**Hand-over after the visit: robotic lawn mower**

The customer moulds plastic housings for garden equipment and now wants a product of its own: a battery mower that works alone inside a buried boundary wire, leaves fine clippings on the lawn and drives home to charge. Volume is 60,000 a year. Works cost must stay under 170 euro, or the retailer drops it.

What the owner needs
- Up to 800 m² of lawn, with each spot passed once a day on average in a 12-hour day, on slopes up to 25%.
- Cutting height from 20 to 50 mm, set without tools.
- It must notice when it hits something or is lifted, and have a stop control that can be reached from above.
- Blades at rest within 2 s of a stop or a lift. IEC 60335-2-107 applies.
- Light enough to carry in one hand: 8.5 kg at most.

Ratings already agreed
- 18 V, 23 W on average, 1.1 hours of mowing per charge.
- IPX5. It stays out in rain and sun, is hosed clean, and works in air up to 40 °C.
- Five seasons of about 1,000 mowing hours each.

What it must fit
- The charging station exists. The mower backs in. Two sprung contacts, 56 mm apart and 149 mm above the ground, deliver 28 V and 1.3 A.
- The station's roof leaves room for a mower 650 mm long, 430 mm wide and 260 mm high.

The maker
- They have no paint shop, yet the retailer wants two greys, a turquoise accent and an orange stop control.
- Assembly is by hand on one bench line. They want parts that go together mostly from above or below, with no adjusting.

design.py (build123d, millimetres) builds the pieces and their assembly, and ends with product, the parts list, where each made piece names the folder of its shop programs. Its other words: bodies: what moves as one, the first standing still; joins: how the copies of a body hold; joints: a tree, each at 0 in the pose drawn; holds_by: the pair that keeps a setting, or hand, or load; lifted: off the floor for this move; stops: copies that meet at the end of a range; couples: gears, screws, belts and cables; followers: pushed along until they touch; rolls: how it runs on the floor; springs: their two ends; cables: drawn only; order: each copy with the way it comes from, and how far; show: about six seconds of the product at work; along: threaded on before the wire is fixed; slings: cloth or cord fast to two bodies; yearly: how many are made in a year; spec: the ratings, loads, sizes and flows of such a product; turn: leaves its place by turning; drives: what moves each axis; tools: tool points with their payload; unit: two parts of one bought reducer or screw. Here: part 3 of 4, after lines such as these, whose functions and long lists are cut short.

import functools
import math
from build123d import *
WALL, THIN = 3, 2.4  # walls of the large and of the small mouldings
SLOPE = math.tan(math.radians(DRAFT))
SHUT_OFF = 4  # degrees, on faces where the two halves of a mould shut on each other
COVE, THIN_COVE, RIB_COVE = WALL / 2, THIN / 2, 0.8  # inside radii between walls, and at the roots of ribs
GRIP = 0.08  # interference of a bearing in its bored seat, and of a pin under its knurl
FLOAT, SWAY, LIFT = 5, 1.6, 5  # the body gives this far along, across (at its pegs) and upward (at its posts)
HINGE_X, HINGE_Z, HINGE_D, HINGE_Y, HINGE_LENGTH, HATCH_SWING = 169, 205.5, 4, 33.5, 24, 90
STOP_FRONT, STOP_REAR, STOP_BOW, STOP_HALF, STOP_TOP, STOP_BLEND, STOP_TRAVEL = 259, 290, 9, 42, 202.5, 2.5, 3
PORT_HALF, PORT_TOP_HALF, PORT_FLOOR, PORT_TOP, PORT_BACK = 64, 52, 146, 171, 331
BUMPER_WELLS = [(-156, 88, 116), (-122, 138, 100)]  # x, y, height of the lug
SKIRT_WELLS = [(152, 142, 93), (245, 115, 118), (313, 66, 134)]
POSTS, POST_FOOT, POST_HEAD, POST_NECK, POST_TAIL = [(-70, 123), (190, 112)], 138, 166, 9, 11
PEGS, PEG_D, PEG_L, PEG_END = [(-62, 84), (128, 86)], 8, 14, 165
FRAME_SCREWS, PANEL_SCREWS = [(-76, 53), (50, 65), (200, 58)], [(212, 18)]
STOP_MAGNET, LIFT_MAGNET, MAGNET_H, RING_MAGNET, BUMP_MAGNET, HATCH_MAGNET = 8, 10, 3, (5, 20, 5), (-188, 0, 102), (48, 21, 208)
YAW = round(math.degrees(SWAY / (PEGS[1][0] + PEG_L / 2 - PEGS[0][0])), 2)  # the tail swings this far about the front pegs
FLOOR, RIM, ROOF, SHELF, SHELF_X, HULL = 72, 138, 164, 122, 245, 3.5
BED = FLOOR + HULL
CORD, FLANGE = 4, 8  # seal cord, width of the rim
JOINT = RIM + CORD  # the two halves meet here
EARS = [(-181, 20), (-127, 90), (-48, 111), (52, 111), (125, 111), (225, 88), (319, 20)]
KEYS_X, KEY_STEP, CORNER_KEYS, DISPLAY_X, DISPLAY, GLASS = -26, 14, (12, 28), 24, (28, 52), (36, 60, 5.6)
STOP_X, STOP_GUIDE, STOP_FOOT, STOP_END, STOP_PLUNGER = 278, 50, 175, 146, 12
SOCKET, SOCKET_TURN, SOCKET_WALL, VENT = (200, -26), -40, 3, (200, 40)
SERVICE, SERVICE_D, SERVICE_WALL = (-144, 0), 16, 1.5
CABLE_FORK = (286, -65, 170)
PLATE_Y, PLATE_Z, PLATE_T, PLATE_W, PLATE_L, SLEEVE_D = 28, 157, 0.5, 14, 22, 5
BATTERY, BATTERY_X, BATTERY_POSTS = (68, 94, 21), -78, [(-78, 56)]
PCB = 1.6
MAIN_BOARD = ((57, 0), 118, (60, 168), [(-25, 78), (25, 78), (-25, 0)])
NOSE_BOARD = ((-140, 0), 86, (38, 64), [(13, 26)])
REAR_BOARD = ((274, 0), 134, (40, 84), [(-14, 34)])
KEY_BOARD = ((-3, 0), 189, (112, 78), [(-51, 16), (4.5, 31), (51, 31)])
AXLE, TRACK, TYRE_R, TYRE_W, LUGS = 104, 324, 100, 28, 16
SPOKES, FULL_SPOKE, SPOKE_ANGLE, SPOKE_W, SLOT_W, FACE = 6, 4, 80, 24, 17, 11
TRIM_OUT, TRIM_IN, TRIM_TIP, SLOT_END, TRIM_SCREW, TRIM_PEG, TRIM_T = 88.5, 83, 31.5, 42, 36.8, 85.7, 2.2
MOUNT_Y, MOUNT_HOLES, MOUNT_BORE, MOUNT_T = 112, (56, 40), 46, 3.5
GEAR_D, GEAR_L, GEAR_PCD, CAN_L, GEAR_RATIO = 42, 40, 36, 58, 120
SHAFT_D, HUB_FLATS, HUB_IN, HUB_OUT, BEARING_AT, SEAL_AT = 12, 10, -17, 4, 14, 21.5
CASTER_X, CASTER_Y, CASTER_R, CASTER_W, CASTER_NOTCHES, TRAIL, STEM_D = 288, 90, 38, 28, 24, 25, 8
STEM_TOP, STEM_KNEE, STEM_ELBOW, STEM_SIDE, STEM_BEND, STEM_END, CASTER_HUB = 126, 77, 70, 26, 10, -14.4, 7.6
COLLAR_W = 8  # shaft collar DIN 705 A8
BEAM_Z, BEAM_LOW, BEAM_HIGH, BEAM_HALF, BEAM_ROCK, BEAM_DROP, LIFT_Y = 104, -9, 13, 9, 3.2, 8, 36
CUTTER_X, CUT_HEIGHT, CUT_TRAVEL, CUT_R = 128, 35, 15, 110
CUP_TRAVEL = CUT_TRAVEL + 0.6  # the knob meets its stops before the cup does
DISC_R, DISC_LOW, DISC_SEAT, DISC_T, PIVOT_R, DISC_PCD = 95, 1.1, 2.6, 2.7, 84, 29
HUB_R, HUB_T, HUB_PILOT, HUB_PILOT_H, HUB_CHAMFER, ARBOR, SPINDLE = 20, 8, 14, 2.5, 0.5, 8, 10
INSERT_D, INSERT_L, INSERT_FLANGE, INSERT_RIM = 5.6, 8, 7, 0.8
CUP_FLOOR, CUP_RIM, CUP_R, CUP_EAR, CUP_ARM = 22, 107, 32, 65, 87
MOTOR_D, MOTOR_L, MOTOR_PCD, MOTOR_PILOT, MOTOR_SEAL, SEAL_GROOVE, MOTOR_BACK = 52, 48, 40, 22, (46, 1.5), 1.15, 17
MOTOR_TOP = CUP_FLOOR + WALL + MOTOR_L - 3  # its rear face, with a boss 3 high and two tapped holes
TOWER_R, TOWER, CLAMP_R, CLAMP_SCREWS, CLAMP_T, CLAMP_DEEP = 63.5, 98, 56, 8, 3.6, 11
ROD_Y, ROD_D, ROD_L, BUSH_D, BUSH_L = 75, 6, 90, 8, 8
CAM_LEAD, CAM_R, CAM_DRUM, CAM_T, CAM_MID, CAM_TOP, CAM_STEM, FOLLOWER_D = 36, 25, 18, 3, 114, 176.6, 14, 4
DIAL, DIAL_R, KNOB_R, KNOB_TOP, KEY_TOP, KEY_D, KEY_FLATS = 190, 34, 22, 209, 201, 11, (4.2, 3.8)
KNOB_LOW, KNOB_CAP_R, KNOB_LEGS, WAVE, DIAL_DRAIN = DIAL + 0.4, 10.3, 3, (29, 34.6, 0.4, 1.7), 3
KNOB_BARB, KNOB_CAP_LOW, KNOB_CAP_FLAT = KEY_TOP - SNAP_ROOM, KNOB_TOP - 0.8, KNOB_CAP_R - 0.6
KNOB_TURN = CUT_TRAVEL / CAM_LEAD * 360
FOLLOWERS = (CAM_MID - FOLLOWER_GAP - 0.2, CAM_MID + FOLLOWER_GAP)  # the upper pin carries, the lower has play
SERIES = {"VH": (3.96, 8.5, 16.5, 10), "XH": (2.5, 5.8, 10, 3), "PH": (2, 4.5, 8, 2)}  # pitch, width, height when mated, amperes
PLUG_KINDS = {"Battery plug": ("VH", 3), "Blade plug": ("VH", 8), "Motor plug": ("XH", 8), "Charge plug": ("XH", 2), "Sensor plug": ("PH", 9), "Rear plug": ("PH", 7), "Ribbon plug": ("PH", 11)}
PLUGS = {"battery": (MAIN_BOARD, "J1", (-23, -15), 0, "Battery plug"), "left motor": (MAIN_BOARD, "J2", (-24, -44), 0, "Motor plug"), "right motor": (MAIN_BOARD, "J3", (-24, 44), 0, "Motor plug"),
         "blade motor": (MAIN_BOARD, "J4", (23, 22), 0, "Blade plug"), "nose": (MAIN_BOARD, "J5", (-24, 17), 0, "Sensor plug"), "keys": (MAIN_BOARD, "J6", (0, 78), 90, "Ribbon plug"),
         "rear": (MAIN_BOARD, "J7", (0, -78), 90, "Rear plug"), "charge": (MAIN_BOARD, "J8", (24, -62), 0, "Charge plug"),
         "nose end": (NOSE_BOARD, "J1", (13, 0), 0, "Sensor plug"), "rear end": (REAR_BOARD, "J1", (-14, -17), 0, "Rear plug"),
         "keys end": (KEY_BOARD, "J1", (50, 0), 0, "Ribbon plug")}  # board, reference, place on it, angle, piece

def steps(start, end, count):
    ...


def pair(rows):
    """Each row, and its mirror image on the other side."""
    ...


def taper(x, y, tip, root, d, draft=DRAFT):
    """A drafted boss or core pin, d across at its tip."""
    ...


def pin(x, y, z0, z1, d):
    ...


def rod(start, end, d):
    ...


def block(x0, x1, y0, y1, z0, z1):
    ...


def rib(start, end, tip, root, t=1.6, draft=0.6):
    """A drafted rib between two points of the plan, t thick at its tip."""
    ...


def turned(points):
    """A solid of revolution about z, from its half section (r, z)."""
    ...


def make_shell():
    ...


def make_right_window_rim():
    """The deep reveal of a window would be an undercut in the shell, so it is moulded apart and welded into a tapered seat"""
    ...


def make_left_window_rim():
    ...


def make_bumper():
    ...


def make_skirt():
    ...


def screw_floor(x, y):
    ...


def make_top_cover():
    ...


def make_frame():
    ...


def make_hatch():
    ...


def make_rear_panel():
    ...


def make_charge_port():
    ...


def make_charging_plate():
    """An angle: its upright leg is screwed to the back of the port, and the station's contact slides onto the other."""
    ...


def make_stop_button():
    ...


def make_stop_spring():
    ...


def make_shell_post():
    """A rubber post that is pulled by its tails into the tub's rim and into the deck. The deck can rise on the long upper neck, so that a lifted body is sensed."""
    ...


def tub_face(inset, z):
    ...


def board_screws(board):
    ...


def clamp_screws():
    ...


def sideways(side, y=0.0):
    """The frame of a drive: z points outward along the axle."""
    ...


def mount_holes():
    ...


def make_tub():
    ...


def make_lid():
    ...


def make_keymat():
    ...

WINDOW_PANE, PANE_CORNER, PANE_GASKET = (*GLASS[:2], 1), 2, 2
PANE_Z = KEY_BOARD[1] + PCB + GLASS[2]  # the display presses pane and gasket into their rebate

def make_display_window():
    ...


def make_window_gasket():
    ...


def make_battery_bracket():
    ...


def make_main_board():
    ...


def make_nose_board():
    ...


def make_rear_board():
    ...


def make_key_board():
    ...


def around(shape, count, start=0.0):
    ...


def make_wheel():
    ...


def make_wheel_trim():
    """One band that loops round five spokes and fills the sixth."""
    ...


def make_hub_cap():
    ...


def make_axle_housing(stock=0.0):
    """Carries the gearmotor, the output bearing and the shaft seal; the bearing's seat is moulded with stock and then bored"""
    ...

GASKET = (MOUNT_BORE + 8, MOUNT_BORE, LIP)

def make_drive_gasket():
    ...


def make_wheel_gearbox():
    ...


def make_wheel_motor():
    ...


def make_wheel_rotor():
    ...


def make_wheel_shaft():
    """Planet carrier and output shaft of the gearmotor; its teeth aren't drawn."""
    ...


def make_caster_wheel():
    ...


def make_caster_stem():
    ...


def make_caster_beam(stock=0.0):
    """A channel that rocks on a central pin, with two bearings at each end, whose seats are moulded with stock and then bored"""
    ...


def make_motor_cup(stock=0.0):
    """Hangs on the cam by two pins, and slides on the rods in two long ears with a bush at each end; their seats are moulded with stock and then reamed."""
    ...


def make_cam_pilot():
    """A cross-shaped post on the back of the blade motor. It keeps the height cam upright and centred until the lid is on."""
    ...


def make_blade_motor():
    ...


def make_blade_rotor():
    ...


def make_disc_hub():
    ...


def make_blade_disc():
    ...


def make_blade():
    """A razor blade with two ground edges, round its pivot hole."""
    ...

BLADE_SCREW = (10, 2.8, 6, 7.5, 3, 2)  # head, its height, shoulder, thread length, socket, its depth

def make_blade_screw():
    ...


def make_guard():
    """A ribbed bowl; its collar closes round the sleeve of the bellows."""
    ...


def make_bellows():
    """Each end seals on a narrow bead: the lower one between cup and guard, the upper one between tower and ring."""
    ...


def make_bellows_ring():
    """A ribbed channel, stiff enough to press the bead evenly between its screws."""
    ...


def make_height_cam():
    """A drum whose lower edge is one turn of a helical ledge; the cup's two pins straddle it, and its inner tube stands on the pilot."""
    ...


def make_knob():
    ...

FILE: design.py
def knob_leg():
    return rib((KNOB_CAP_R - 3, 0), (KNOB_CAP_R + 3, 0), KEY_TOP - 3, KNOB_TOP, 4, SHUT_OFF)


def make_knob_cap():
    r, web, under, barb = KNOB_CAP_R, KEY_TOP + THIN, KNOB_CAP_LOW, KNOB_BARB
    with BuildPart() as cap:
        add(turned([(5.6, web), (6.8, web), (6.9, under, RIB_COVE), (r, under), (r - 0.05, KNOB_TOP + 0.2), (r - 0.8, KNOB_TOP + 1), (0, KNOB_TOP + 1), (0, under), (5.5, under, RIB_COVE)]))
        split(bisect_by=Plane((0, -KNOB_CAP_FLAT, under), z_dir=(0, -1, SLOPE)), keep=Keep.BOTTOM)  # this flat sinks the gate's vestige, and takes a blade to prise the cap off
        leg = [(r - 2.4, under + 0.5), (r - 2.4, under + 0.1), (r - 1.3, under - 0.2, RIB_COVE), (r - 0.9, barb - 2.2), (r, barb - 2.2), (r + 0.7, barb - 0.5), (r + 0.7, barb), (r + 0.1, barb), (r, under), (r - 0.5, under + 0.5)]
        add(around(turned(leg) & knob_leg(), KNOB_LEGS, 90))  # snap legs
    return cap.part


# ---------------------------------------------------------------- bought parts
def cross_recess(z, d):
    return [Rot(0, 0, a) * Solid.extrude(Face(Wire.make_polygon([(x * d, -0.09 * d, z + h * d) for x, h in ((-0.5, 0.05), (-0.12, -0.5), (0.12, -0.5), (0.5, 0.05))])), (0, 0.18 * d, 0)) for a in (0, 90)]


def make_tapping_screw(d, length):
    head = round(1.9 * d, 1)
    with BuildPart() as screw:
        add(turned([(0, -length), (0.1 * d, -length), (d / 2, 0.8 * d - length), (d / 2, 0), (head / 2, 0), (head / 2, 0.48 * d), (0.62 * d, 0.83 * d), (0, 0.83 * d)]))
        add(cross_recess(0.83 * d, d), mode=Mode.SUBTRACT)
    return screw.part


def make_pan_screw(d, length):
    head, high = {3: (5.6, 2.4), 4: (8, 3.1)}[d]
    with BuildPart() as screw:
        add(turned([(0, -length), (0.39 * d, -length), (d / 2, 0.12 * d - length), (d / 2, 0), (head / 2, 0), (head / 2, 0.45 * high), (0.3 * head, high), (0, high)]))
        add(cross_recess(high, d), mode=Mode.SUBTRACT)
    return screw.part


def make_set_screw(d, length):
    with BuildPart() as screw:
        add(turned([(0, -length), (0.39 * d, -length), (d / 2, 0.12 * d - length), (d / 2, 0), (0, 0)]))
        with BuildSketch():
            RegularPolygon(d / 4, 6, major_radius=False)
        extrude(amount=-d / 2, mode=Mode.SUBTRACT)
    return screw.part


def make_nut(d, flats, high, collar=0.0):
    with BuildPart() as nut:
        with BuildSketch():
            RegularPolygon(flats / 2, 6, major_radius=False)
        extrude(amount=high)
        if collar:
            add(taper(0, 0, high + collar, high, 0.8 * flats, 20))
        add(pin(0, 0, -1, 20, d), mode=Mode.SUBTRACT)
    return nut.part


def make_ring(bore, outer, high, z=0.0):
    """A washer, a bush, a spacer, or one ring of a ball bearing."""
    with BuildPart() as washer:
        add(pin(0, 0, z, z + high, outer))
        add(pin(0, 0, z, z + high, bore), mode=Mode.SUBTRACT)
    return washer.part


def make_bearing(bore, outer, wide):
    race = bore + 0.32 * (outer - bore)
    return make_ring(bore, race, wide), make_ring(race + 0.1, outer, wide)


def make_dowel(d, length):
    with BuildPart() as dowel:
        add(pin(0, 0, 0, length, d))
        chamfer(dowel.edges().filter_by(GeomType.CIRCLE), d / 10)
    return dowel.part


def make_magnet(d):
    with BuildPart() as magnet:
        add(pin(0, 0, 0, MAGNET_H, d))
        chamfer(magnet.edges().filter_by(GeomType.CIRCLE), 0.2)
    return magnet.part


def make_o_ring(bore, cord):
    with BuildPart() as seal:
        Torus((bore + cord) / 2, cord / 2)
    return seal.part


def make_shaft_seal():
    with BuildPart() as seal:
        add(turned([(11, 0), (11, 7), (9.6, 7), (9.6, 1.6), (7.6, 1.6), (7.6, 5.6), (6.6, 5.6), (6, 4.6), (6.6, 3), (6.6, 0)]))
    return seal.part


AXLE_CAP_AXLE = 8  # axle diameter, plain round
AXLE_CAP_D = 16  # cap diameter
AXLE_CAP_H = 6.3  # cap height
AXLE_CAP_T = 0.4  # cap sheet
AXLE_CAP_SPRING = 0.25  # spring washer's sheet
AXLE_CAP_TEETH = 6  # teeth


def axle_cap_helper(r, h):
    """A solid dome: a short straight rim below, a ball's cap above."""
    rise = 0.65 * AXLE_CAP_H
    ball = (r * r + rise * rise) / (2 * rise)
    with BuildPart() as dome:
        with Locations((0, 0, h / 2)):
            Cylinder(r, h)
        with Locations((0, 0, h - ball)):
            Sphere(ball, mode=Mode.INTERSECT)
    return dome.part


def make_axle_cap_washer():
    edge, rise = AXLE_CAP_D / 2 - AXLE_CAP_T, 0.07 * AXLE_CAP_D
    with BuildPart() as washer:
        with Locations((0, 0, rise / 2 + AXLE_CAP_SPRING)):
            Cone(edge, AXLE_CAP_AXLE / 2, rise)  # dished, so that its teeth bite when pulled
        with Locations((0, 0, AXLE_CAP_SPRING / 2)):
            Cylinder(edge, AXLE_CAP_SPRING)
        with Locations((0, 0, rise / 2)):
            Cone(edge - 0.3, AXLE_CAP_AXLE / 2 - 0.3, rise, mode=Mode.SUBTRACT)
        Cylinder((AXLE_CAP_AXLE - GRIP) / 2, 4 * rise + 4, mode=Mode.SUBTRACT)
        with PolarLocations(AXLE_CAP_AXLE / 2 + AXLE_CAP_D * 0.03, AXLE_CAP_TEETH):
            Box(AXLE_CAP_D * 0.12, AXLE_CAP_AXLE * 0.1 + 0.4, 4 * rise + 4, mode=Mode.SUBTRACT)  # slots between the teeth
    return washer.part


def make_axle_cap_cap():
    with BuildPart() as cap:
        add(axle_cap_helper(AXLE_CAP_D / 2, AXLE_CAP_H))
        add(axle_cap_helper(AXLE_CAP_D / 2 - AXLE_CAP_T, AXLE_CAP_H - AXLE_CAP_T), mode=Mode.SUBTRACT)
    return cap.part


def make_shaft_collar():
    with BuildPart() as collar:
        add(turned([(STEM_D / 2, 0), (8, 0), (8, COLLAR_W - 0.6), (6.2, COLLAR_W), (STEM_D / 2, COLLAR_W)]))
        add(rod((0, 0, 4), (9, 0, 4), 4), mode=Mode.SUBTRACT)
    return collar.part


def make_service_plug():
    """A blind grommet with a tapered bead, in a wall that reaches down from z = 0."""
    r, t = SERVICE_D / 2, SERVICE_WALL
    with BuildPart() as grommet:
        add(turned([(0, 2), (r + 1.7, 2), (r + 2.5, 1.2), (r + 2.5, 0), (r, 0), (r, -t), (r + 1, -t), (r + 1, -t - 0.5), (r - 0.5, -t - 2), (r - 2, -t - 2), (r - 2, 1.2), (0, 1.2)]))
    return grommet.part


def make_blade_insert():
    with BuildPart() as insert:
        add(turned([(2.2, 0), (INSERT_FLANGE / 2, 0), (INSERT_FLANGE / 2, INSERT_RIM), (INSERT_D / 2, INSERT_RIM), (INSERT_D / 2, INSERT_L), (2, INSERT_L), (2, INSERT_RIM), (2.2, INSERT_RIM - 0.2)]))
    return insert.part


def make_wave_washer():
    bore, outer, sheet, high = WAVE
    wave = lambda d: Edge.make_spline([(d / 2 * math.cos(a), d / 2 * math.sin(a), (high - sheet) / 2 * (1 + math.cos(3 * a))) for a in steps(0, 2 * math.pi, 36)[:-1]], periodic=True)
    with BuildPart() as washer:
        extrude(Face.make_surface_from_curves(wave(bore), wave(outer)), amount=sheet, dir=(0, 0, 1))
    return washer.part


M8_FACE, M8_TAIL, M8_REACH, M8_BEND, M8_ARM, M8_BODY = 3, 12, 6.5, 19, 24, 12.5


def make_panel_socket():
    """An M8 socket with its insert and solder ends; a rubber ring under the flange, not drawn, seals it."""
    with BuildPart() as socket:
        add(turned([(0, -M8_TAIL - 3), (2.4, -M8_TAIL - 3), (2.4, -M8_TAIL), (5, -M8_TAIL), (5, 0), (6.5, 0), (6.5, M8_FACE - 0.4), (6.1, M8_FACE), (4, M8_FACE), (4, -4), (2.7, -4), (2.7, M8_FACE - 0.5), (0, M8_FACE - 0.5)]))
    return socket.part


def make_cable_plug():
    """An angled M8 plug with its threaded ring."""
    with BuildPart() as plug:
        add(turned([(2.8, 0), (3.6, 0), (4, 0.4), (4, M8_REACH), (5, M8_REACH), (5, 11), (M8_BODY / 2, 11), (M8_BODY / 2, M8_BEND + 4), (M8_BODY / 2 - 2, M8_BEND + M8_BODY / 2), (0, M8_BEND + M8_BODY / 2), (0, 7), (2.8, 7)]))
        add([rod((0, 0, M8_BEND), (M8_ARM - 10, 0, M8_BEND), M8_BODY - 0.5), rod((0, 0, M8_BEND), (M8_ARM, 0, M8_BEND), M8_BODY - 1.6)])
    return plug.part


def make_vent():
    with BuildPart() as vent:
        add(turned([(0, 3), (6, 3), (7, 2), (7, 0), (6, 0), (6, 1.2), (4, 1.2), (4, -HULL), (4.4, -HULL), (3.6, -HULL - 2), (3, -HULL - 2), (3, 1.8), (0, 1.8)]))
    return vent.part


def make_ring_terminal():
    with BuildPart() as tag:
        add([pin(0, 0, 0, 0.8, 6), block(0, 6, -1.5, 1.5, 0, 0.8), rod((5.5, 0, 1.8), (11, 0, 1.8), 3.4)])
        add(pin(0, 0, -1, 2, 3.2), mode=Mode.SUBTRACT)
    return tag.part


def make_seal_cord():
    path = tub_face(-1, RIM + CORD / 2).outer_wire()
    with BuildPart() as cord:
        with BuildSketch(Plane(path @ 0, z_dir=path % 0)):
            Circle(CORD / 2)
        sweep(path=path)
    return cord.part


def make_battery():
    """Five 18650 cells and their protection board in shrink film."""
    a, b, h = BATTERY
    with BuildPart() as pack:
        with BuildSketch(Plane.YZ):
            with Locations((0, h / 2)):
                RectangleRounded(b, h, 9)
        extrude(amount=a / 2, both=True)
    return pack.part


def make_display():
    with BuildPart() as glass:
        Box(*GLASS, align=(Align.CENTER, Align.CENTER, Align.MIN))
    return glass.part


def make_plug(piece):
    """A keyed crimp plug, seated in its socket on a board; the two are drawn as one"""
    series, ways = PLUG_KINDS[piece]
    pitch, wide, high, _ = SERIES[series]
    half = (ways - 1) * pitch / 2 + min(pitch, 2.5)
    with BuildPart() as plug:
        add([block(-wide / 2, wide / 2, -half, half, 0, 0.7 * high), block(0.8 - wide / 2, wide / 2 - 0.8, 0.5 - half, half - 0.5, 0.7 * high, high)])
    return plug.part


# ---------------------------------------------------------------- places
SIDES = (-1, 1)  # left, right
FLIP = Rot(180, 0, 0)
CUTTER = Pos(CUTTER_X, 0, CUT_HEIGHT)
BEAM = Pos(CASTER_X, 0, BEAM_Z)
CABLE_PLUG = Pos(*SOCKET, ROOF + M8_FACE - M8_REACH) * Rot(0, 0, SOCKET_TURN)


def drive_at(side, z=0.0):
    return Location(sideways(side, MOUNT_Y + z)) * Rot(0, 0, 90 + 90 * side)


def wheel_at(side, z=0.0):
    return Location(sideways(side, TRACK / 2 + z)) * Rot(0, 0, SPOKE_ANGLE)


def caster_at(side, y=0.0):
    return Pos(CASTER_X - TRAIL, side * CASTER_Y + y, CASTER_R) * Rot(-90, 0, 0)


def circle_of(r, count, z=0.0, start=0.0):
    return [Rot(0, 0, start + k * 360 / count) * Pos(r, 0, z) for k in range(count)]


def plug_at(name):
    board, _, (x, y), angle, _ = PLUGS[name]
    under = board is KEY_BOARD
    return Pos(board[0][0] + x, board[0][1] + y, board[1] + PCB * (not under)) * Rot(180 * under, 0, angle)


def plug_end(name, arriving=True, along=0.0):
    """Where a cable meets a plug, so many pitches from its middle, and the way that it runs there."""
    place, (pitch, _, high, _) = plug_at(name), SERIES[PLUG_KINDS[PLUGS[name][4]][0]]
    top_, way = (place * Pos(0, along * pitch, high)).position, place.z_axis.direction
    return ["chassis", list(top_), list(-way if arriving else way)]


if __name__ == "__main__":
    big, short_big, small = make_tapping_screw(4.2, 16), make_tapping_screw(4.2, 13), make_tapping_screw(2.9, 9.5)
    m3, m4, lift_magnet, washer8 = make_pan_screw(3, 10), make_pan_screw(4, 10), make_magnet(LIFT_MAGNET), make_ring(8.4, 16, 1.6)
    cap_washer, cap_dome, cap_seats = make_axle_cap_washer(), make_axle_cap_cap(), [caster_at(s, -10.2) * FLIP for s in SIDES]
    long_m4, set_screw = make_pan_screw(4, 12), make_set_screw(4, 4)
    wheel, trim, hub_cap, housing, gasket, shaft_seal = make_wheel(), make_wheel_trim(), make_hub_cap(), make_axle_housing(), make_drive_gasket(), make_shaft_seal()
    gearbox, can, rotor, shaft, lock_nut = make_wheel_gearbox(), make_wheel_motor(), make_wheel_rotor(), make_wheel_shaft(), make_nut(8, 13, 6.8, 2.4)
    axle_bearing, swivel_bearing, spacer = make_bearing(12, 24, 6), make_bearing(8, 22, 7), make_ring(8.1, 11, BEAM_HIGH - BEAM_LOW - 14)
    caster, stem, collar, post, spring = make_caster_wheel(), make_caster_stem(), make_shaft_collar(), make_shell_post(), make_stop_spring()
    blade, blade_screw, insert, guide_rod, follower, hinge_pin = make_blade(), make_blade_screw(), make_blade_insert(), make_dowel(ROD_D, ROD_L), make_dowel(FOLLOWER_D, 20), make_dowel(HINGE_D, HINGE_LENGTH)
    plate, terminal, nut3, washer3, sleeve = make_charging_plate(), make_ring_terminal(), make_nut(3, 5.5, 2.4, 1.6), make_ring(3.2, 9, 0.8), make_ring(3.2, SLEEVE_D, THIN)
    plugs, bush, small_magnet = {piece: make_plug(piece) for piece in PLUG_KINDS}, make_ring(ROD_D + 0.04, BUSH_D, BUSH_L), make_magnet(STOP_MAGNET)
    ring_screw, short_m3 = make_tapping_screw(2.9, 13), make_pan_screw(3, 8)
    collars = [BEAM * Pos(0, s * CASTER_Y, BEAM_LOW - COLLAR_W) for s in SIDES] + [caster_at(s, CASTER_HUB + 0.3) for s in SIDES]
    collars += [BEAM * Pos(0, s * CASTER_Y, BEAM_HIGH + COLLAR_W) * FLIP for s in SIDES]  # above and below the beam, the relieved faces bear on the inner rings alone
    pivots = [CUTTER * p for p in circle_of(PIVOT_R, 3)]
    swivels = [Pos(CASTER_X, s * CASTER_Y, BEAM_Z + z) for s in SIDES for z in (BEAM_LOW, BEAM_HIGH - 7)]
    contacts = [Pos(PORT_BACK, s * PLATE_Y, PLATE_Z) for s in SIDES]
    boards = (MAIN_BOARD, NOSE_BOARD, REAR_BOARD)
    assembly = Compound(children=[
        Location() * make_tub(),  # Tub-1
        Location() * make_lid(),  # Lid-1
        Location() * make_seal_cord(),  # Seal cord-1
        *[Pos(x, y, JOINT + WALL) * big for x, y in pair(EARS)],  # Lid screw
        Pos(*SERVICE, FLOOR) * FLIP * make_service_plug(),  # Service plug-1
        Pos(*VENT, ROOF) * make_vent(),  # Vent-1
        Pos(*VENT, ROOF + 0.6) * make_o_ring(8, 1.5),  # Vent seal-1
        Pos(*SOCKET, ROOF) * make_panel_socket(),  # Panel socket-1
        Pos(*SOCKET, ROOF - SOCKET_WALL - 2.5) * make_nut(10, 12, 2.5),  # Socket nut-1
        CABLE_PLUG * make_cable_plug(),  # Cable plug-1
        Pos(BATTERY_X, 0, BED) * make_battery(),  # Battery-1
        Pos(BATTERY_X, 0, BED + BATTERY[2]) * make_battery_bracket(),  # Battery bracket-1
        *[Pos(x, y, BED + BATTERY[2] + THIN) * big for x, y in pair(BATTERY_POSTS)],  # Bracket screw
        Pos(*MAIN_BOARD[0], MAIN_BOARD[1]) * make_main_board(),  # Main board-1
        Pos(*NOSE_BOARD[0], NOSE_BOARD[1]) * make_nose_board(),  # Nose board-1
        Pos(*REAR_BOARD[0], REAR_BOARD[1]) * make_rear_board(),  # Rear board-1
        *[Pos(x, y, b[1] + PCB) * small for b in boards for x, y in board_screws(b)],  # Board screw
        plug_at("charge") * plugs["Charge plug"],  # Charge plug-1
        plug_at("battery") * plugs["Battery plug"],  # Battery plug-1
        plug_at("blade motor") * plugs["Blade plug"],  # Blade plug-1
        *[plug_at(n) * plugs["Motor plug"] for n in ("left motor", "right motor")],  # Motor plug
        *[plug_at(n) * plugs["Sensor plug"] for n in ("nose", "nose end")],  # Sensor plug
        *[plug_at(n) * plugs["Rear plug"] for n in ("rear", "rear end")],  # Rear plug
        *[plug_at(n) * plugs["Ribbon plug"] for n in ("keys", "keys end")],  # Ribbon plug
        Pos(*KEY_BOARD[0], KEY_BOARD[1]) * make_key_board(),  # Key board-1
        *[Pos(x, y, KEY_BOARD[1]) * FLIP * small for x, y in board_screws(KEY_BOARD)],  # Key board screw
        Pos(DISPLAY_X, 0, KEY_BOARD[1] + PCB) * make_display(),  # Display-1
        Location() * make_keymat(),  # Keymat-1
        Pos(DISPLAY_X, 0, PANE_Z) * make_display_window(),  # Display window-1
        Pos(DISPLAY_X, 0, PANE_Z + WINDOW_PANE[2]) * make_window_gasket(),  # Window gasket-1
        Location() * make_stop_button(),  # Stop button-1
        Pos(STOP_X, 0, STOP_END) * small_magnet,  # Stop magnet-1
        *[Pos(STOP_X, s * STOP_GUIDE, ROOF) * spring for s in SIDES],  # Stop spring
        *[Pos(STOP_X, s * STOP_GUIDE, STOP_FOOT + THIN) * washer3 for s in SIDES],  # Stop washer
        *[Pos(STOP_X, s * STOP_GUIDE, STOP_FOOT + THIN + 0.8) * small for s in SIDES],  # Stop screw
        *[drive_at(s) * housing for s in SIDES],  # Axle housing
        *[drive_at(s, -GASKET[2]) * gasket for s in SIDES],  # Drive gasket
        *[drive_at(s) * gearbox for s in SIDES],  # Wheel gearbox
        *[drive_at(s) * can for s in SIDES],  # Wheel motor
        *[drive_at(s) * rotor for s in SIDES],  # Wheel rotor
        *[wheel_at(s, MOUNT_Y - TRACK / 2) * shaft for s in SIDES],  # Wheel shaft
        *[drive_at(s, BEARING_AT) * axle_bearing[0] for s in SIDES],  # Axle bearing inner ring
        *[drive_at(s, BEARING_AT) * axle_bearing[1] for s in SIDES],  # Axle bearing outer ring
        *[drive_at(s, SEAL_AT) * shaft_seal for s in SIDES],  # Shaft seal
        *[drive_at(s) * p * m3 for s in SIDES for p in circle_of(GEAR_PCD / 2, 4, MOUNT_T)],  # Gearbox screw
        *[drive_at(s) * Pos(x, y, MOUNT_T) * big for s in SIDES for x, y in mount_holes()],  # Mount screw
        *[wheel_at(s) * wheel for s in SIDES],  # Wheel
        *[wheel_at(s, FACE) * trim for s in SIDES],  # Wheel trim
        *[wheel_at(s) * p * FLIP * small for s in SIDES for p in circle_of(TRIM_SCREW, SPOKES, 0.8)],  # Trim screw
        *[wheel_at(s, HUB_OUT) * washer8 for s in SIDES],  # Wheel washer
        *[wheel_at(s, HUB_OUT + 1.6) * lock_nut for s in SIDES],  # Wheel nut
        *[wheel_at(s, FACE) * hub_cap for s in SIDES],  # Hub cap
        BEAM * make_caster_beam(),  # Caster beam-1
        BEAM * Rot(0, 90, 0) * Pos(0, 0, -16) * make_dowel(STEM_D, 32),  # Beam pin-1
        *[BEAM * Pos(0, s * LIFT_Y, BEAM_HIGH - 1.5) * lift_magnet for s in SIDES],  # Lift magnet
        *[p * swivel_bearing[0] for p in swivels],  # Swivel bearing inner ring
        *[p * swivel_bearing[1] for p in swivels],  # Swivel bearing outer ring
        *[BEAM * Pos(0, s * CASTER_Y, BEAM_LOW + 7) * spacer for s in SIDES],  # Bearing spacer
        *[Pos(CASTER_X, s * CASTER_Y) * stem for s in SIDES],  # Caster stem
        *[p * collar for p in collars],  # Stem collar
        *[p * Pos(STEM_D / 2 + 4, 0, 4) * Rot(0, 90, 0) * set_screw for p in collars],  # Collar screw
        *[caster_at(s) * caster for s in SIDES],  # Caster wheel
        *[p * cap_washer for p in cap_seats],  # Axle cap washer
        *[p * cap_dome for p in cap_seats],  # Axle cap
        *[Pos(CUTTER_X, s * ROD_Y, BED) * guide_rod for s in SIDES],  # Guide rod
        CUTTER * make_motor_cup(),  # Motor cup-1
        *[CUTTER * Pos(0, s * ROD_Y, z) * bush for s in SIDES for z in (CUP_EAR, CUP_RIM - BUSH_L)],  # Guide bush

        *[CUTTER * Pos(CUP_R + 8.4, 0, z) * Rot(0, -90, 0) * follower for z in FOLLOWERS],  # Follower pin
        CUTTER * Pos(0, 0, CUP_FLOOR + WALL - SEAL_GROOVE / 2) * make_o_ring(*MOTOR_SEAL),  # Motor seal-1
        CUTTER * make_blade_motor(),  # Blade motor-1
        CUTTER * make_blade_rotor(),  # Blade rotor-1
        *[CUTTER * p * FLIP * m4 for p in circle_of(MOTOR_PCD / 2, 3, CUP_FLOOR, 60)],  # Motor screw
        CUTTER * make_cam_pilot(),  # Cam pilot-1
        *[CUTTER * p * short_m3 for p in circle_of(MOTOR_BACK, 2, MOTOR_TOP + THIN, 90)],  # Pilot screw
        CUTTER * make_bellows(),  # Bellows-1
        Pos(CUTTER_X, 0, TOWER) * make_bellows_ring(),  # Bellows ring-1
        *[Pos(x, y, TOWER - CLAMP_T) * FLIP * ring_screw for x, y in clamp_screws()],  # Ring screw
        CUTTER * make_guard(),  # Guard-1
        *[CUTTER * p * FLIP * long_m4 for p in circle_of(MOTOR_PCD / 2, 3, CUP_FLOOR - WALL)],  # Guard screw
        CUTTER * Pos(0, 0, DISC_SEAT + DISC_T) * make_disc_hub(),  # Disc hub-1
        CUTTER * Pos(ARBOR / 2 - 0.5 + 12, 0, DISC_SEAT + DISC_T + HUB_T / 2) * Rot(0, 90, 0) * make_set_screw(4, 12),  # Hub screw-1
        CUTTER * make_blade_disc(),  # Blade disc-1
        *[CUTTER * p * FLIP * m4 for p in circle_of(DISC_PCD / 2, 3, DISC_SEAT, 60)],  # Disc screw
        *[p * Pos(0, 0, DISC_LOW) * insert for p in pivots],  # Blade insert
        *[p * blade for p in pivots],  # Blade
        *[p * blade_screw for p in pivots],  # Blade screw
        Pos(CUTTER_X, 0) * make_height_cam(),  # Height cam-1
        Pos(CUTTER_X, 0, DIAL - 1.9) * make_o_ring(CAM_STEM, 2.5),  # Dial seal-1
        Pos(CUTTER_X, 0, DIAL) * make_wave_washer(),  # Wave washer-1
        Pos(CUTTER_X, 0) * make_knob(),  # Knob-1
        Pos(CUTTER_X, 0, KEY_TOP + THIN) * short_big,  # Knob screw-1
        Pos(CUTTER_X, 0) * make_knob_cap(),  # Knob cap-1
        *[Pos(x, y, POST_FOOT) * post for x, y in pair(POSTS)],  # Shell post
        Location() * make_left_window_rim(),  # Left window rim-1
        Location() * make_right_window_rim(),  # Right window rim-1
        Location() * make_bumper(),  # Bumper-1
        Pos(*BUMP_MAGNET) * Rot(0, 90, 0) * make_ring(*RING_MAGNET),  # Bump magnet-1
        Pos(*BUMP_MAGNET) * Rot(0, 90, 0) * Pos(0, 0, RING_MAGNET[2]) * big,  # Magnet screw-1
        *[Pos(x, y, z - WALL) * FLIP * big for x, y, z in pair(BUMPER_WELLS)],  # Bumper screw
        Location() * make_skirt(),  # Skirt-1
        *[Pos(x, y, z - WALL) * FLIP * big for x, y, z in pair(SKIRT_WELLS[:2])],  # Skirt screw
        *[Pos(x, y, z - WALL) * FLIP * make_tapping_screw(4.2, 32) for x, y, z in pair(SKIRT_WELLS[2:])],  # Port screw
        Location() * make_charge_port(),  # Charge port-1
        *[p * plate for p in contacts],  # Charging plate
        *[p * Rot(0, -90, 0) * sleeve for p in contacts],  # Plate sleeve
        *[p * Pos(PLATE_T, 0, 0) * Rot(0, 90, 0) * m3 for p in contacts],  # Plate screw
        *[p * Pos(-THIN, 0, 0) * Rot(0, -90, 0) * Rot(0, 0, -90) * terminal for p in contacts],  # Ring terminal
        *[p * Pos(-THIN - 0.8, 0, 0) * Rot(0, -90, 0) * nut3 for p in contacts],  # Plate nut
        Location() * make_top_cover(),  # Top cover-1
        Location() * make_frame(),  # Frame-1
        Location() * make_rear_panel(),  # Rear panel-1
        *[Pos(x, y, screw_floor(x, y) - 1.8) * FLIP * small for x, y in pair(FRAME_SCREWS + PANEL_SCREWS)],  # Cover screw
        Location() * make_hatch(),  # Hatch-1
        Pos(*HATCH_MAGNET) * small_magnet,  # Hatch magnet-1
        *[Pos(HINGE_X, s * HINGE_Y, HINGE_Z) * Rot(-90 * s, 0, 0) * hinge_pin for s in SIDES],  # Hinge pin
        Location() * make_shell(),  # Shell-1
    ])


def copies(name, count, first=1):
    return [f"{name}-{k}" for k in range(first, first + count)]


def made(folder, material, finish, **more):
    return {"folder": folder, "material": material, "finish": finish, **more}


def unit(name, material, finish, grams, **more):
    return {"bought": name, "material": material, "finish": finish, "grams": grams, **more}


def tapped(d, pitch, places, start, end, male=False):
    return [{"male": male, "d": d, "pitch": pitch, "from": [p.position.X, p.position.Y, start], "to": [p.position.X, p.position.Y, end]} for p in places]


def put(names, way=None, travel=30, **more):
    return {"put": [names] if isinstance(names, str) else names, **({"from": list(way), "travel": travel} if way else {}), **more}


def group(name, *members):
    return {"group": name, "steps": list(members)}


def spin(name, on_, moves, at, axis, **more):
    return {"name": name, "type": "hinge", "on": on_, "moves": moves, "at": list(at), "axis": list(axis), **more}


UP, DOWN, FORE, AFT = (0, 0, 1), (0, 0, -1), (-1, 0, 0), (1, 0, 0)
BLACK, DARK, TURQUOISE, ORANGE = "#232426 plastic", "#38393b plastic", "#00b9c4 plastic", "#f4601a plastic"
GEARMOTOR = "brushless planetary gearbox motor 42 mm, 18 V 12 W, 120:1, 35 rpm, 2.2 N m, Hall sensors"
BLADE_MOTOR = "brushless motor 52 mm, 18 V 25 W, 2400 rpm, 0.1 N m, sealed ball bearings, Hall sensors"
AXLE_CAP = "push-on axle cap 8 mm, domed, steel"
NAMES = (("left", -1, 1), ("right", 1, 2))
SHAFT_THREAD = TRACK / 2 - MOUNT_Y + HUB_OUT
LEAD_END = (306, -56, 166)  # the charging lead's jacket ends here


def drive_steps(name, side, k):
    out, in_ = (0, side, 0), (0, -side, 0)
    return [group(f"{name} drive", put(f"Axle housing-{k}"), put([f"Axle bearing inner ring-{k}", f"Axle bearing outer ring-{k}"], in_, 35),
                  put([f"Wheel gearbox-{k}", f"Wheel motor-{k}", f"Wheel rotor-{k}", f"Wheel shaft-{k}"], in_, 80), put(copies("Gearbox screw", 4, 4 * k - 3), out),
                  put(f"Shaft seal-{k}", out, 50), put(f"Drive gasket-{k}", in_, 110)),
            put(f"@{name} drive", out, 130), put(copies("Mount screw", 4, 4 * k - 3), out)]


def wheel_steps(name, side, k):
    out, in_ = (0, side, 0), (0, -side, 0)
    return [group(f"{name} wheel", put(f"Wheel-{k}"), put(f"Wheel trim-{k}", out), put(copies("Trim screw", SPOKES, SPOKES * (k - 1) + 1), in_)),
            put(f"@{name} wheel", out, 50), put(f"Wheel washer-{k}", out), put(f"Wheel nut-{k}", out), put(f"Hub cap-{k}", out)]


def cap(k):
    return [f"Axle cap washer-{k}", f"Axle cap-{k}"]


def caster_steps(name, side, k):
    rings = lambda n: [f"Swivel bearing inner ring-{n}", f"Swivel bearing outer ring-{n}"]
    return [put(rings(2 * k - 1), DOWN, 15), put(f"Bearing spacer-{k}", UP, 20), put(rings(2 * k), UP, 15),
            group(f"{name} caster", put(f"Caster stem-{k}"), put(f"Stem collar-{k}", UP, 45), put(f"Collar screw-{k}", AFT, 10), put(f"Stem collar-{k + 2}", (0, -1, 0), 40),
                  put(f"Collar screw-{k + 2}", AFT, 10), put(f"Caster wheel-{k}", (0, -1, 0), 40), put(cap(k), (0, -1, 0), 15)),
            put(f"@{name} caster", DOWN, 40), put(f"Stem collar-{k + 4}", UP, 15), put(f"Collar screw-{k + 4}", AFT, 10)]


def lead(d, colour, *through):
    return {"d": d, "finish": colour, "through": [p if isinstance(p, list) else [p[2] if len(p) > 2 else "chassis", list(p[0]), list(p[1])] for p in through]}


# Rails: the pack gives 18 V, 2.1 Ah, through a 10 A plug, an 8 A fuse and the main switch Q1; a step-down converter gives 3.3 V, 0.3 A; the station gives 28 V, 1.3 A.
# The power key or the station turns Q1 on, and the controller holds it. Switched off, the mower draws 40 microamperes.
# Left and right wheel motor (1 A, limited to 2 A) and blade motor (1.7 A, limited to 2.5 A): drivers U2, U3 and U4, each with a shunt, and each by an 8-core lead
# (three phases, three Hall sensors, 3.3 V, ground) at J2, J3, J4. The blade's brake is three transistors of its own, which take 7.6 A at first and stop the disc in 1.4 s.
# Front loop coils, collision and nose-lift sensor, USB socket: nose board, flat cable to J5. Keys, display, hatch and side-collision sensor: key board, ribbon to J6.
# Stop button, two lift sensors and the rear loop coils: rear board, cable to J7. A pressed button, a lost magnet, a broken cable or a hung controller clears the RUN latch,
# which brakes all three motors until the start key is pressed. The controller clears it when the mower is lifted or tilted, or the hatch is opened.
# Charging plates: a two-core lead to the sealed M8 socket in the lid, then two wires to J8 and the charger U10 (21.0 V, 1.8 A), which also starts on a flat pack.
# Ribbon and charging wires have service loops, so that they are plugged in with the lid held 200 above the tub.
CABLES = [
    *[lead(2.6, colour, ((BATTERY_X + BATTERY[0] / 2, -28 + 4 * k, 88), AFT), ((-30, -28 + 4 * k, 106), UP), ((-8, -24 + 4 * k, 140), (1, 0, 0.4)), ((22, -16 + 4 * k, 149), AFT), plug_end("battery", along=k))
      for k, colour in ((-1, "red rubber"), (0, "black rubber"), (1, "white rubber"))],  # plus, minus, thermistor; 0.75 mm2
    *[lead(4, "blue rubber", ((17, 12 * s, AXLE + 2), (0.4, 0, 1)), ((21, 16 * s, 128), (0, 0.3 * s, 1)), ((26, 31 * s, 146), (0.3, s, 0)), plug_end(f"{name} motor")) for name, s, _ in NAMES],
    lead(4, "blue rubber", ((CUTTER_X - 17, 0, CUT_HEIGHT + MOTOR_TOP), (-0.5, 0, 1), "cutter"), ((CUTTER_X - 27.6, 0, CUT_HEIGHT + 95), UP, "cutter"),
         ((CUTTER_X - 28, 0, CUT_HEIGHT + CUP_RIM + 4), UP, "cutter"), ((86, 6, 178), (-1, 0.4, 0)), ((74, 18, 160), (0.1, 0.2, -1)), plug_end("blade motor")),
    lead(1.2, "grey plastic", plug_end("nose end", arriving=False), ((-118, 0, 106), AFT), ((-44, 0, 106), AFT), ((-33, 0, 92), DOWN), ((-20, 0, 78), AFT), ((12, 0, 78), AFT), ((23, 0, 92), UP),
         ((24, 5, 128), (0, 0.4, 1)), ((28, 14, 138), (0.6, 0.6, 0)), plug_end("nose")),
    lead(1.2, "grey plastic", plug_end("keys end", arriving=False), ((30, 0, 170), FORE), ((-52, 0, 170), FORE), ((-66, 8, 160), (0, 0.4, -1)), ((-52, 22, 150), (1, 0.5, 0)), ((10, 60, 150), (1, 0.5, 0)),
         ((44, 76, 146), (1, 0.2, -0.3)), plug_end("keys")),
    lead(3, "grey rubber", plug_end("rear end", arriving=False), ((246, -26, 154), (-1, -0.5, 0)), ((196, -68, 134), (-1, -0.5, -0.1)), ((132, -90, 128), FORE), ((76, -81, 141), (-1, 0.2, 0.1)), plug_end("rear")),
    lead(4, "black rubber", ((CABLE_PLUG * Pos(M8_ARM, 0, M8_BEND)).position, CABLE_PLUG.x_axis.direction), ((244, -74, 174), (1, -0.3, -0.1)), (CABLE_FORK, AFT, "body"), (LEAD_END, (1, 1, -0.3), "body")),
    lead(1.6, "black rubber", (LEAD_END, (1, 0.7, -0.3), "body"), ((PORT_BACK - THIN - 1.8, -PLATE_Y - 11, PLATE_Z), (0, 1, 0), "body")),
    lead(1.6, "red rubber", (LEAD_END, (1, 1.3, -0.3), "body"), ((318, -26, 162), (0.1, 1, -0.1), "body"), ((PORT_BACK - THIN - 1.8, PLATE_Y - 11, PLATE_Z), (0, 1, 0), "body")),
    *[lead(1.6, colour, ((SOCKET[0], SOCKET[1] + 1.3 * s, ROOF - M8_TAIL - 3), DOWN), ((214 + s, -26 + s, 104), (0, -0.1, -1)), ((216 + s, -42, 88 - s), (0, -1, 0)), ((210 + s, -58 - s, 108), (-0.3, -0.1, 1)),
           ((184, -66 + 1.5 * s, 146), (-1, -0.5, 0.2)), ((130, -88 + 1.5 * s, 148), FORE), ((94, -68 + 1.5 * s, 145), (-1, 0.6, 0)), plug_end("charge", along=s / 2)) for s, colour in ((-1, "red rubber"), (1, "black rubber"))],  # plus on pin 1, minus on pin 2
]

product = {
    "name": "Robotic lawn mower",
    "yearly": 60000,
    "pieces": {
        "Shell": made("shell", "PP", "#5b5c5f plastic"),  # all PP that the sun reaches is a UV-stabilised grade
        "Left window rim": made("left_window_rim", "PP", "#5b5c5f plastic"),
        "Right window rim": made("right_window_rim", "PP", "#5b5c5f plastic"),
        "Top cover": made("top_cover", "ASA", "#a3a4a6 plastic"),
        "Frame": made("frame", "ASA", TURQUOISE),
        "Hatch": made("hatch", "ASA", "#4a4b4d plastic"),
        "Rear panel": made("rear_panel", "ASA", "#4a4b4d plastic"),
        "Bumper": made("bumper", "PP", DARK),
        "Skirt": made("skirt", "PP", DARK),
        "Charge port": made("charge_port", "PP", BLACK),
        "Charging plate": made("charging_plate", "stainless steel 304", "stainless steel"),
        "Stop button": made("stop_button", "ASA", ORANGE),
        "Stop spring": made("stop_spring", "stainless steel 304", "stainless steel"),
        "Shell post": made("shell_post", "rubber EPDM", "black rubber"),
        "Tub": made("tub", "PP-GF30", BLACK),
        "Lid": made("lid", "PP-GF30", "#606266 plastic"),
        "Keymat": made("keymat", "silicone", "black rubber"),
        "Display window": made("display_window", "PC", "clear"),
        "Window gasket": made("window_gasket", "foam", "black rubber"),  # closed-cell EPDM
        "Battery bracket": made("battery_bracket", "PP-GF30", BLACK),
        "Main board": made("main_board", "FR4", "green"),
        "Nose board": made("nose_board", "FR4", "green"),
        "Rear board": made("rear_board", "FR4", "green"),
        "Key board": made("key_board", "FR4", "green"),
        "Wheel": made("wheel", "PP", DARK),
        "Wheel trim": made("wheel_trim", "ASA", TURQUOISE),
        "Hub cap": made("hub_cap", "PP", DARK),
        "Axle housing": made("axle_housing", "PA6-GF30", BLACK),
        "Drive gasket": made("drive_gasket", "rubber EPDM", "black rubber"),
        "Caster beam": made("caster_beam", "PA6-GF30", BLACK),
        "Caster stem": made("caster_stem", "stainless steel 304", "stainless steel"),
        "Caster wheel": made("caster_wheel", "PA6", DARK),
        "Motor cup": made("motor_cup", "PA6-GF30", BLACK),
        "Cam pilot": made("cam_pilot", "PA6-GF30", BLACK),
        "Bellows": made("bellows", "rubber EPDM", "black rubber"),
        "Bellows ring": made("bellows_ring", "PP-GF30", BLACK),
        "Guard": made("guard", "PP", BLACK),
        "Disc hub": made("disc_hub", "aluminium 6061-T6", "aluminium", threads=tapped(4, 0.7, circle_of(DISC_PCD / 2, 3, 0, 60), 0, HUB_T)
                         + [{"male": False, "d": 4, "pitch": 0.7, "from": [HUB_R, 0, HUB_T / 2], "to": [ARBOR / 2, 0, HUB_T / 2]}]),
        "Blade disc": made("blade_disc", "PA6-GF30", BLACK),
        "Blade": made("blade", "stainless steel 420", "stainless steel"),
        "Blade screw": made("blade_screw", "bolt steel 23MnB4", "zinc steel", threads=tapped(4, 0.7, [Pos()], DISC_LOW + BLADE_SCREW[3], DISC_LOW + INSERT_RIM, True)),
        "Height cam": made("height_cam", "acetal (POM)", "white plastic"),
        "Knob": made("knob", "ASA", DARK),
        "Knob cap": made("knob_cap", "ASA", ORANGE),
        "Wheel gearbox": unit(GEARMOTOR, "steel", "blackened steel", 150, threads=tapped(3, 0.5, circle_of(GEAR_PCD / 2, 4), 0, -8)),
        "Wheel motor": unit(GEARMOTOR, "steel", "zinc steel", 230),
        "Wheel rotor": unit(GEARMOTOR, "steel", "steel", 70),
        "Wheel shaft": unit(GEARMOTOR, "steel", "steel", 130, threads=tapped(8, 1.25, [Pos()], SHAFT_THREAD + 12.5, SHAFT_THREAD, True)),
        "Blade motor": unit(BLADE_MOTOR, "steel", "zinc steel", 310, threads=tapped(4, 0.7, circle_of(MOTOR_PCD / 2, 6), CUP_FLOOR + WALL, CUP_FLOOR + WALL + 8)
                            + tapped(3, 0.5, circle_of(MOTOR_BACK, 2, 0, 90), MOTOR_TOP, MOTOR_TOP - 7)),
        "Blade rotor": unit(BLADE_MOTOR, "steel", "steel", 120),
        "Battery": unit("lithium-ion battery pack 5 x 18650, 18 V 2.1 Ah, with protection board and thermistor", "plastic", "#1f4fd0 plastic", 265),
        "Display": unit("graphic LCD module 2.1 inch, 128 x 64, 3.3 V, backlit", "glass", "#2a3a8c plastic", 18),
        "Seal cord": unit("EPDM foam seal cord 4 mm", "foam", "grey rubber", 8, flexible=True),
        "Shaft seal": unit("rotary shaft seal 12 x 22 x 7, type A, nbr", "rubber", "black rubber", 4.1),
        "Panel socket": unit("circular connector M8 A, 3 pins, panel, front mount, 60 V, 3 A", "brass, nickel plated", "nickel", 6.2, threads=tapped(10, 0.75, [Pos()], -M8_TAIL, 0, True) + tapped(8, 1, [Pos()], M8_FACE, -4)),
        "Socket nut": unit("panel nut of the M8 socket, M10 x 0.75, 12 across flats", "brass, nickel plated", "nickel", 1, threads=tapped(10, 0.75, [Pos()], 0, 2.5)),
        "Cable plug": unit("circular cable plug M8 A, 3 pins, angled, 60 V, 3 A", "plastic", "black plastic", 6, threads=tapped(8, 1, [Pos()], 0, M8_REACH, True)),  # only its ring turns
        "Service plug": unit("rubber grommet, blind, for a 16 mm hole, 16 x 12, 1.5 mm panel", "rubber", "black rubber", 1.4, flexible=True),
        "Wave washer": unit("wave spring washer for bearing 6202, 34.6 x 29 x 0.4, 60 N, stainless", "spring steel", "stainless steel", 0.88, flexible=True),
        "Blade insert": unit("flanged heat-set insert M4, 5.6 x 8, knurled brass", "brass", "brass", 1, threads=tapped(4, 0.7, [Pos()], INSERT_RIM, INSERT_L)),
        "Gearbox screw": unit("pan head sealing screw M3x10 with a captive O-ring under its head, stainless", "stainless steel", "stainless steel", 0.9, threads=tapped(3, 0.5, [Pos()], 0, -10, True)),
        "Plate sleeve": unit("compression limiter for M3, 3.2 x 5 x 2.4, stainless", "stainless steel", "stainless steel", 0.2),
        "Stop washer": unit("large or penny washer ISO7093 M3, 9 x 0.8, zinc steel", "mild steel", "zinc steel", 0.35),
        "Vent": unit("snap-in membrane vent for an 8 mm hole", "plastic", "black plastic", 0.6, flexible=True),
        "Stem collar": unit("shaft collar DIN 705 A8", "steel", "zinc steel", 8, threads=[{"male": False, "d": 4, "pitch": 0.7, "from": [8, 0, 4], "to": [STEM_D / 2, 0, 4]}]),
        "Bearing spacer": unit("spacer for 608 bearings, 8.1 x 11 x 8", "steel", "zinc steel", 2.7),
        "Ring terminal": unit("crimp ring terminal M3", "copper", "tin", 0.6),
        "Axle cap washer": unit(AXLE_CAP, "spring steel", "zinc steel", 0.24, flexible=True),
        "Axle cap": unit(AXLE_CAP, "zinc steel", "black paint", 1.28),
        "Guide bush": unit("wrapped plain bush ISO 3547, 6 x 8 x 8, steel-backed PTFE", "steel", "tin", 1.2),
        **{f"{place} bearing {n} ring": unit(f"deep-groove ball bearing {size}", "steel", "steel", grams * share)
           for place, size, grams in (("Axle", "6901-2RS, 12 x 24 x 6", 11), ("Swivel", "608-2RS, 8 x 22 x 7", 12)) for n, share in (("inner", 0.35), ("outer", 0.65))},
        **{n: unit(f"knurled pin for plastics {size}, stainless", "stainless steel", "stainless steel", grams)  # the knurl's crests, 0.3 over the bore, aren't drawn
           for n, size, grams in (("Beam pin", "8 x 32", 12.5), ("Follower pin", "4 x 20", 2), ("Hinge pin", "4 x 24", 2.4))},
        "Bump magnet": unit("ring magnet 20 x 5 x 5, magnetised along, neodymium", "neodymium", "nickel", 11),  # every magnet turns its south pole to its sensor
        **{n: unit(f"keyed plug and socket JST {series}, {SERIES[series][0]} mm pitch, {ways} ways, {SERIES[series][3]} A", "plastic", "white plastic", round(0.12 * SERIES[series][0] * ways, 1))
           for n, (series, ways) in PLUG_KINDS.items()},
        # Screws outside the chassis are stainless; machine screws, set screws and blade screws carry a locking patch
        **{n: {"bought": size} for size, names in {
            "TAPPING 4.2x16": ("Lid screw", "Bracket screw", "Mount screw", "Bumper screw", "Skirt screw", "Magnet screw"), "TAPPING 4.2x13": ("Knob screw",), "TAPPING 4.2x32": ("Port screw",),
            "TAPPING 2.9x9.5": ("Board screw", "Key board screw", "Stop screw", "Trim screw", "Cover screw"), "TAPPING 2.9x13": ("Ring screw",),
            "ISO7045 M3x8": ("Pilot screw",), "ISO7045 M3x10": ("Plate screw",), "ISO7045 M4x10": ("Motor screw", "Disc screw"), "ISO7045 M4x12": ("Guard screw",),
            "ISO4026 M4x4": ("Collar screw",), "ISO4026 M4x12": ("Hub screw",), "ISO10511 M3": ("Plate nut",), "ISO7040 M8": ("Wheel nut",),
            "ISO7089 M8": ("Wheel washer",), "MAGNET 8x3": ("Stop magnet", "Hatch magnet"), "MAGNET 10x3": ("Lift magnet",), "ORING 14x2.5": ("Dial seal",), "ORING 8x1.5": ("Vent seal",), "ORING 46x1.5": ("Motor seal",),
            "ISO2338 6x90": ("Guide rod",)}.items() for n in names},
    },
    "bodies": {
        "chassis": ["Tub-1"],
        "body": ["Shell-1", "Left window rim-1", "Right window rim-1", "Bumper-1", "Bump magnet-1", "Magnet screw-1", "Skirt-1", "Charge port-1", "Top cover-1", "Frame-1", "Rear panel-1", *copies("Bumper screw", 4), *copies("Skirt screw", 4), *copies("Cover screw", 8),
                 *[c for n in ("Port screw", "Charging plate", "Plate sleeve", "Plate screw", "Ring terminal", "Plate nut") for c in copies(n, 2)]],
        "hatch": ["Hatch-1", "Hatch magnet-1", *copies("Hinge pin", 2)],
        "stop button": ["Stop button-1", "Stop magnet-1"],
        "knob": ["Height cam-1", "Knob-1", "Knob screw-1", "Knob cap-1"],
        "cutter": ["Motor cup-1", "Motor seal-1", "Blade motor-1", "Guard-1", "Cam pilot-1", *copies("Pilot screw", 2), *copies("Guide bush", 4), *copies("Follower pin", 2), *copies("Motor screw", 3), *copies("Guard screw", 3)],
        "disc": ["Blade rotor-1", "Disc hub-1", "Hub screw-1", "Blade disc-1", *copies("Disc screw", 3), *copies("Blade insert", 3), *copies("Blade screw", 3)],
        **{f"blade {k}": [f"Blade-{k}"] for k in (1, 2, 3)},
        "beam": ["Caster beam-1", "Beam pin-1", *copies("Lift magnet", 2), *copies("Swivel bearing outer ring", 4)],
        **{f"{n} wheel": [f"{p}-{k}" for p in ("Wheel", "Wheel shaft", "Wheel trim", "Wheel washer", "Wheel nut", "Hub cap", "Axle bearing inner ring")] + copies("Trim screw", SPOKES, SPOKES * (k - 1) + 1)
           for n, _, k in NAMES},
        **{f"{n} rotor": [f"Wheel rotor-{k}"] for n, _, k in NAMES},
        **{f"{n} stem": [f"Caster stem-{k}", f"Bearing spacer-{k}", *(f"{p}-{j}" for p in ("Stem collar", "Collar screw") for j in (k, k + 2, k + 4))] + cap(k) + copies("Swivel bearing inner ring", 2, 2 * k - 1)
           for n, _, k in NAMES},
        **{f"{n} caster": [f"Caster wheel-{k}"] for n, _, k in NAMES},
    },
    "joins": [
        ["Top cover-1", "Shell-1", "snap"], ["Stop magnet-1", "Stop button-1", "glue"], ["Knob cap-1", "Knob-1", "snap"], ["Beam pin-1", "Caster beam-1", "press"],
        ["Display-1", "Key board-1", "solder"], ["Vent-1", "Lid-1", "snap"], ["Service plug-1", "Tub-1", "snap"], ["Hatch magnet-1", "Hatch-1", "glue"],
        *[[f"{side} window rim-1", "Shell-1", "weld"] for side in ("Left", "Right")],  # ultrasonic
        *[[c, "Blade disc-1", "press"] for c in copies("Blade insert", 3)],  # pressed in hot, so that the plastic flows into the knurl
        # The posts button into the shell too, which is another body. Of each keyed plug only the socket is soldered
        *[[c, host, how] for name, count, host, how in (("Hinge pin", 2, "Hatch-1", "press"), ("Follower pin", 2, "Motor cup-1", "press"), ("Guide bush", 4, "Motor cup-1", "press"),
                                                       ("Lift magnet", 2, "Caster beam-1", "glue"), ("Swivel bearing outer ring", 4, "Caster beam-1", "press"),
                                                       ("Shell post", 4, "Tub-1", "snap"), ("Motor plug", 2, "Main board-1", "solder")) for c in copies(name, count)],
        *[[f"{n} plug-1", "Main board-1", "solder"] for n in ("Charge", "Battery", "Blade", "Sensor", "Rear", "Ribbon")],
        *[[f"{n} plug-2", f"{board} board-1", "solder"] for n, board in (("Sensor", "Nose"), ("Rear", "Rear"), ("Ribbon", "Key"))],
        *[[cap(k)[0], f"Caster stem-{k}", "clamp"] for k in (1, 2)],  # sprung teeth bite into the rod
        *[[f"{a}-{k}", f"{b}-{k}", how] for k in (1, 2) for a, b, how in (("Axle bearing outer ring", "Axle housing", "press"), ("Axle bearing inner ring", "Wheel shaft", "press"), ("Shaft seal", "Axle housing", "press"),
                                                                        ("Hub cap", "Wheel", "snap"))],
    ],
    "joints": [
        *[spin(f"{n} wheel", "chassis", f"{n} wheel", (0, s * TRACK / 2, AXLE), (0, -1, 0)) for n, s, _ in NAMES],
        *[spin(f"{n} rotor", "chassis", f"{n} rotor", (0, s * (MOUNT_Y - GEAR_L - CAN_L / 2), AXLE), (0, -1, 0)) for n, s, _ in NAMES],
        spin("height knob", "chassis", "knob", (CUTTER_X, 0, DIAL), UP, range=[-KNOB_TURN, KNOB_TURN], holds_by=["Wave washer-1", "Knob-1"]),
        {"name": "cutting height", "type": "slide", "on": "chassis", "moves": "cutter", "at": [CUTTER_X, 0, CUT_HEIGHT + CUP_RIM], "axis": UP, "range": [-CUP_TRAVEL, CUP_TRAVEL]},
        spin("blade disc", "cutter", "disc", (CUTTER_X, 0, CUT_HEIGHT + CUP_FLOOR), UP),
        *[spin(f"blade {k}", "disc", f"blade {k}", (CUTTER * p).position, UP, slack=True) for k, p in enumerate(circle_of(PIVOT_R, 3), 1)],
        {"name": "caster beam", "type": "turn-slide", "on": "chassis", "moves": "beam", "at": [CASTER_X, 0, BEAM_Z], "axis": UP, "about": AFT,
         "range": {"slide": [-BEAM_DROP, 0], "turn": [-BEAM_ROCK, BEAM_ROCK]}, "holds_by": "load", "lifted": True},
        *[spin(f"{n} swivel", "beam", f"{n} stem", (CASTER_X, s * CASTER_Y, BEAM_Z), UP) for n, s, _ in NAMES],
        *[spin(f"{n} caster", f"{n} stem", f"{n} caster", (CASTER_X - TRAIL, s * CASTER_Y, CASTER_R), (0, -1, 0)) for n, s, _ in NAMES],
        {"name": "shell float", "type": "turn-slide", "on": "chassis", "moves": "body", "at": [PEGS[0][0], 0, PEG_END], "axis": AFT, "about": UP,
         "range": {"slide": [-FLOAT, FLOAT], "turn": [-YAW, YAW]}},  # on its posts the body also gives bodily sideways and rises when it is lifted
        spin("hatch", "body", "hatch", (HINGE_X, 0, HINGE_Z), (0, 1, 0), range=[0, HATCH_SWING], holds_by="hand"),  # it lies shut by its weight, with no latch
        {"name": "stop", "type": "slide", "on": "chassis", "moves": "stop button", "at": [STOP_X, 0, STOP_FOOT], "axis": DOWN, "range": [0, STOP_TRAVEL]},
    ],
    "drives": [*[{"joint": f"{n} wheel", "by": [f"Wheel motor-{k}", f"Wheel rotor-{k}"], "rated": 2.2, "peak": 4.5, "speed": 210} for n, _, k in NAMES],
               {"joint": "blade disc", "by": ["Blade motor-1", "Blade rotor-1"], "rated": 0.1, "peak": 0.15, "speed": 14400}],
    "tools": [{"on": "Blade disc-1", "at": [CUTTER_X, 0, CUT_HEIGHT], "payload_kg": 0}],
    "couples": [*[{"follows": f"{n} rotor", "drive": f"{n} wheel", "ratio": GEAR_RATIO, "between": [f"Wheel rotor-{k}", f"Wheel shaft-{k}"], "unit": True} for n, _, k in NAMES]],
    "followers": [{"joint": "cutting height", "between": ["Follower pin-2", "Height cam-1"], "toward": -1}],
    "stops": [
        *[{"joint": "height knob", "at": s * KNOB_TURN, "between": ["Knob-1", "Lid-1"]} for s in SIDES],
        *[{"joint": f"shell float.{way}", "at": s * end, "between": ["Shell-1", "Lid-1"]} for way, end in (("slide", FLOAT), ("turn", YAW)) for s in SIDES],
        {"joint": "cutting height", "at": -CUP_TRAVEL, "between": ["Motor cup-1", "Tub-1"]}, {"joint": "cutting height", "at": CUP_TRAVEL, "between": ["Motor cup-1", "Lid-1"]},
        {"joint": "stop", "at": 0, "between": ["Stop button-1", "Stop washer-1"]}, {"joint": "stop", "at": STOP_TRAVEL, "between": ["Stop button-1", "Lid-1"]},
        {"joint": "hatch", "at": 0, "between": ["Hatch-1", "Frame-1"]}, {"joint": "hatch", "at": HATCH_SWING, "between": ["Hatch-1", "Lid-1"]},
    ],
    "springs": [*[{"copy": f"Stop spring-{k}", "from": ["chassis", [STOP_X, s * STOP_GUIDE, ROOF]], "to": ["stop button", [STOP_X, s * STOP_GUIDE, STOP_FOOT]]} for _, s, k in NAMES],
                *[{"copy": f"Shell post-{k}", "from": ["chassis", [x, y, POST_FOOT]], "to": ["body", [x, y, POST_HEAD]]} for k, (x, y) in enumerate(pair(POSTS), 1)]],  # the posts are sheared
    "slings": [["Bellows-1", "chassis", "cutter"]],  # a rubber bellows that folds and carries nothing
    "rolls": {"along": FORE, "wheels": [[f"{n} {joint}", f"{piece}-{k}"] for n, _, k in NAMES for joint, piece in (("wheel", "Wheel"), ("caster", "Caster wheel"))]},
    "cables": CABLES,
    "order": [
        put("Tub-1"), put("Service plug-1", DOWN, 15), put(copies("Guide rod", 2), UP, 80),
        group("cutter", put("Motor cup-1"), put(["Guide bush-1", "Guide bush-3"], DOWN, 15), put(["Guide bush-2", "Guide bush-4"], UP, 15), put("Motor seal-1", UP, 100), put(["Blade motor-1", "Blade rotor-1"], UP, 130),
              put(copies("Motor screw", 3), DOWN), put("Cam pilot-1", UP, 50), put(copies("Pilot screw", 2), UP, 50), put("Height cam-1", UP, 60), put(copies("Follower pin", 2), AFT, 25)),
        put("@cutter", UP, 140), put("Bellows-1", DOWN, 70), put("Bellows ring-1", DOWN, 70), put(copies("Ring screw", CLAMP_SCREWS), DOWN),
        *[step for n in NAMES for step in drive_steps(*n)],
        put("Battery-1", UP, 80), put("Battery bracket-1", UP, 70), put(copies("Bracket screw", 2), UP),
        group("main board", put("Main board-1"), put(["Charge plug-1", "Battery plug-1", "Blade plug-1", "Sensor plug-1", "Rear plug-1", "Ribbon plug-1", *copies("Motor plug", 2)], UP, 15)), put("@main board", UP, 50),
        group("nose board", put("Nose board-1"), put("Sensor plug-2", UP, 15)), put("@nose board", UP, 70),
        group("rear board", put("Rear board-1"), put("Rear plug-2", UP, 15)), put("@rear board", UP, 30), put(copies("Board screw", 9), UP), put("Seal cord-1", UP, 15),
        group("lid", put("Lid-1"), put("Vent seal-1", UP, 10), put(["Vent-1", "Panel socket-1"], UP, 20), put("Socket nut-1", DOWN, 20), put("Window gasket-1", DOWN, 70), put(["Display window-1", "Keymat-1"], DOWN, 70),
              group("key board", put("Key board-1"), put("Display-1", UP, 15), put("Ribbon plug-2", DOWN, 15)), put("@key board", DOWN, 70), put(copies("Key board screw", 6), DOWN)),
        put("@lid", UP, 80), put(copies("Lid screw", 2 * len(EARS)), UP),  # with the cam turned to the lowest cut, where it stands at its working height
        put(["Dial seal-1", "Wave washer-1"], UP), put("Knob-1", UP), put("Knob screw-1", UP), put("Knob cap-1", UP, 15),
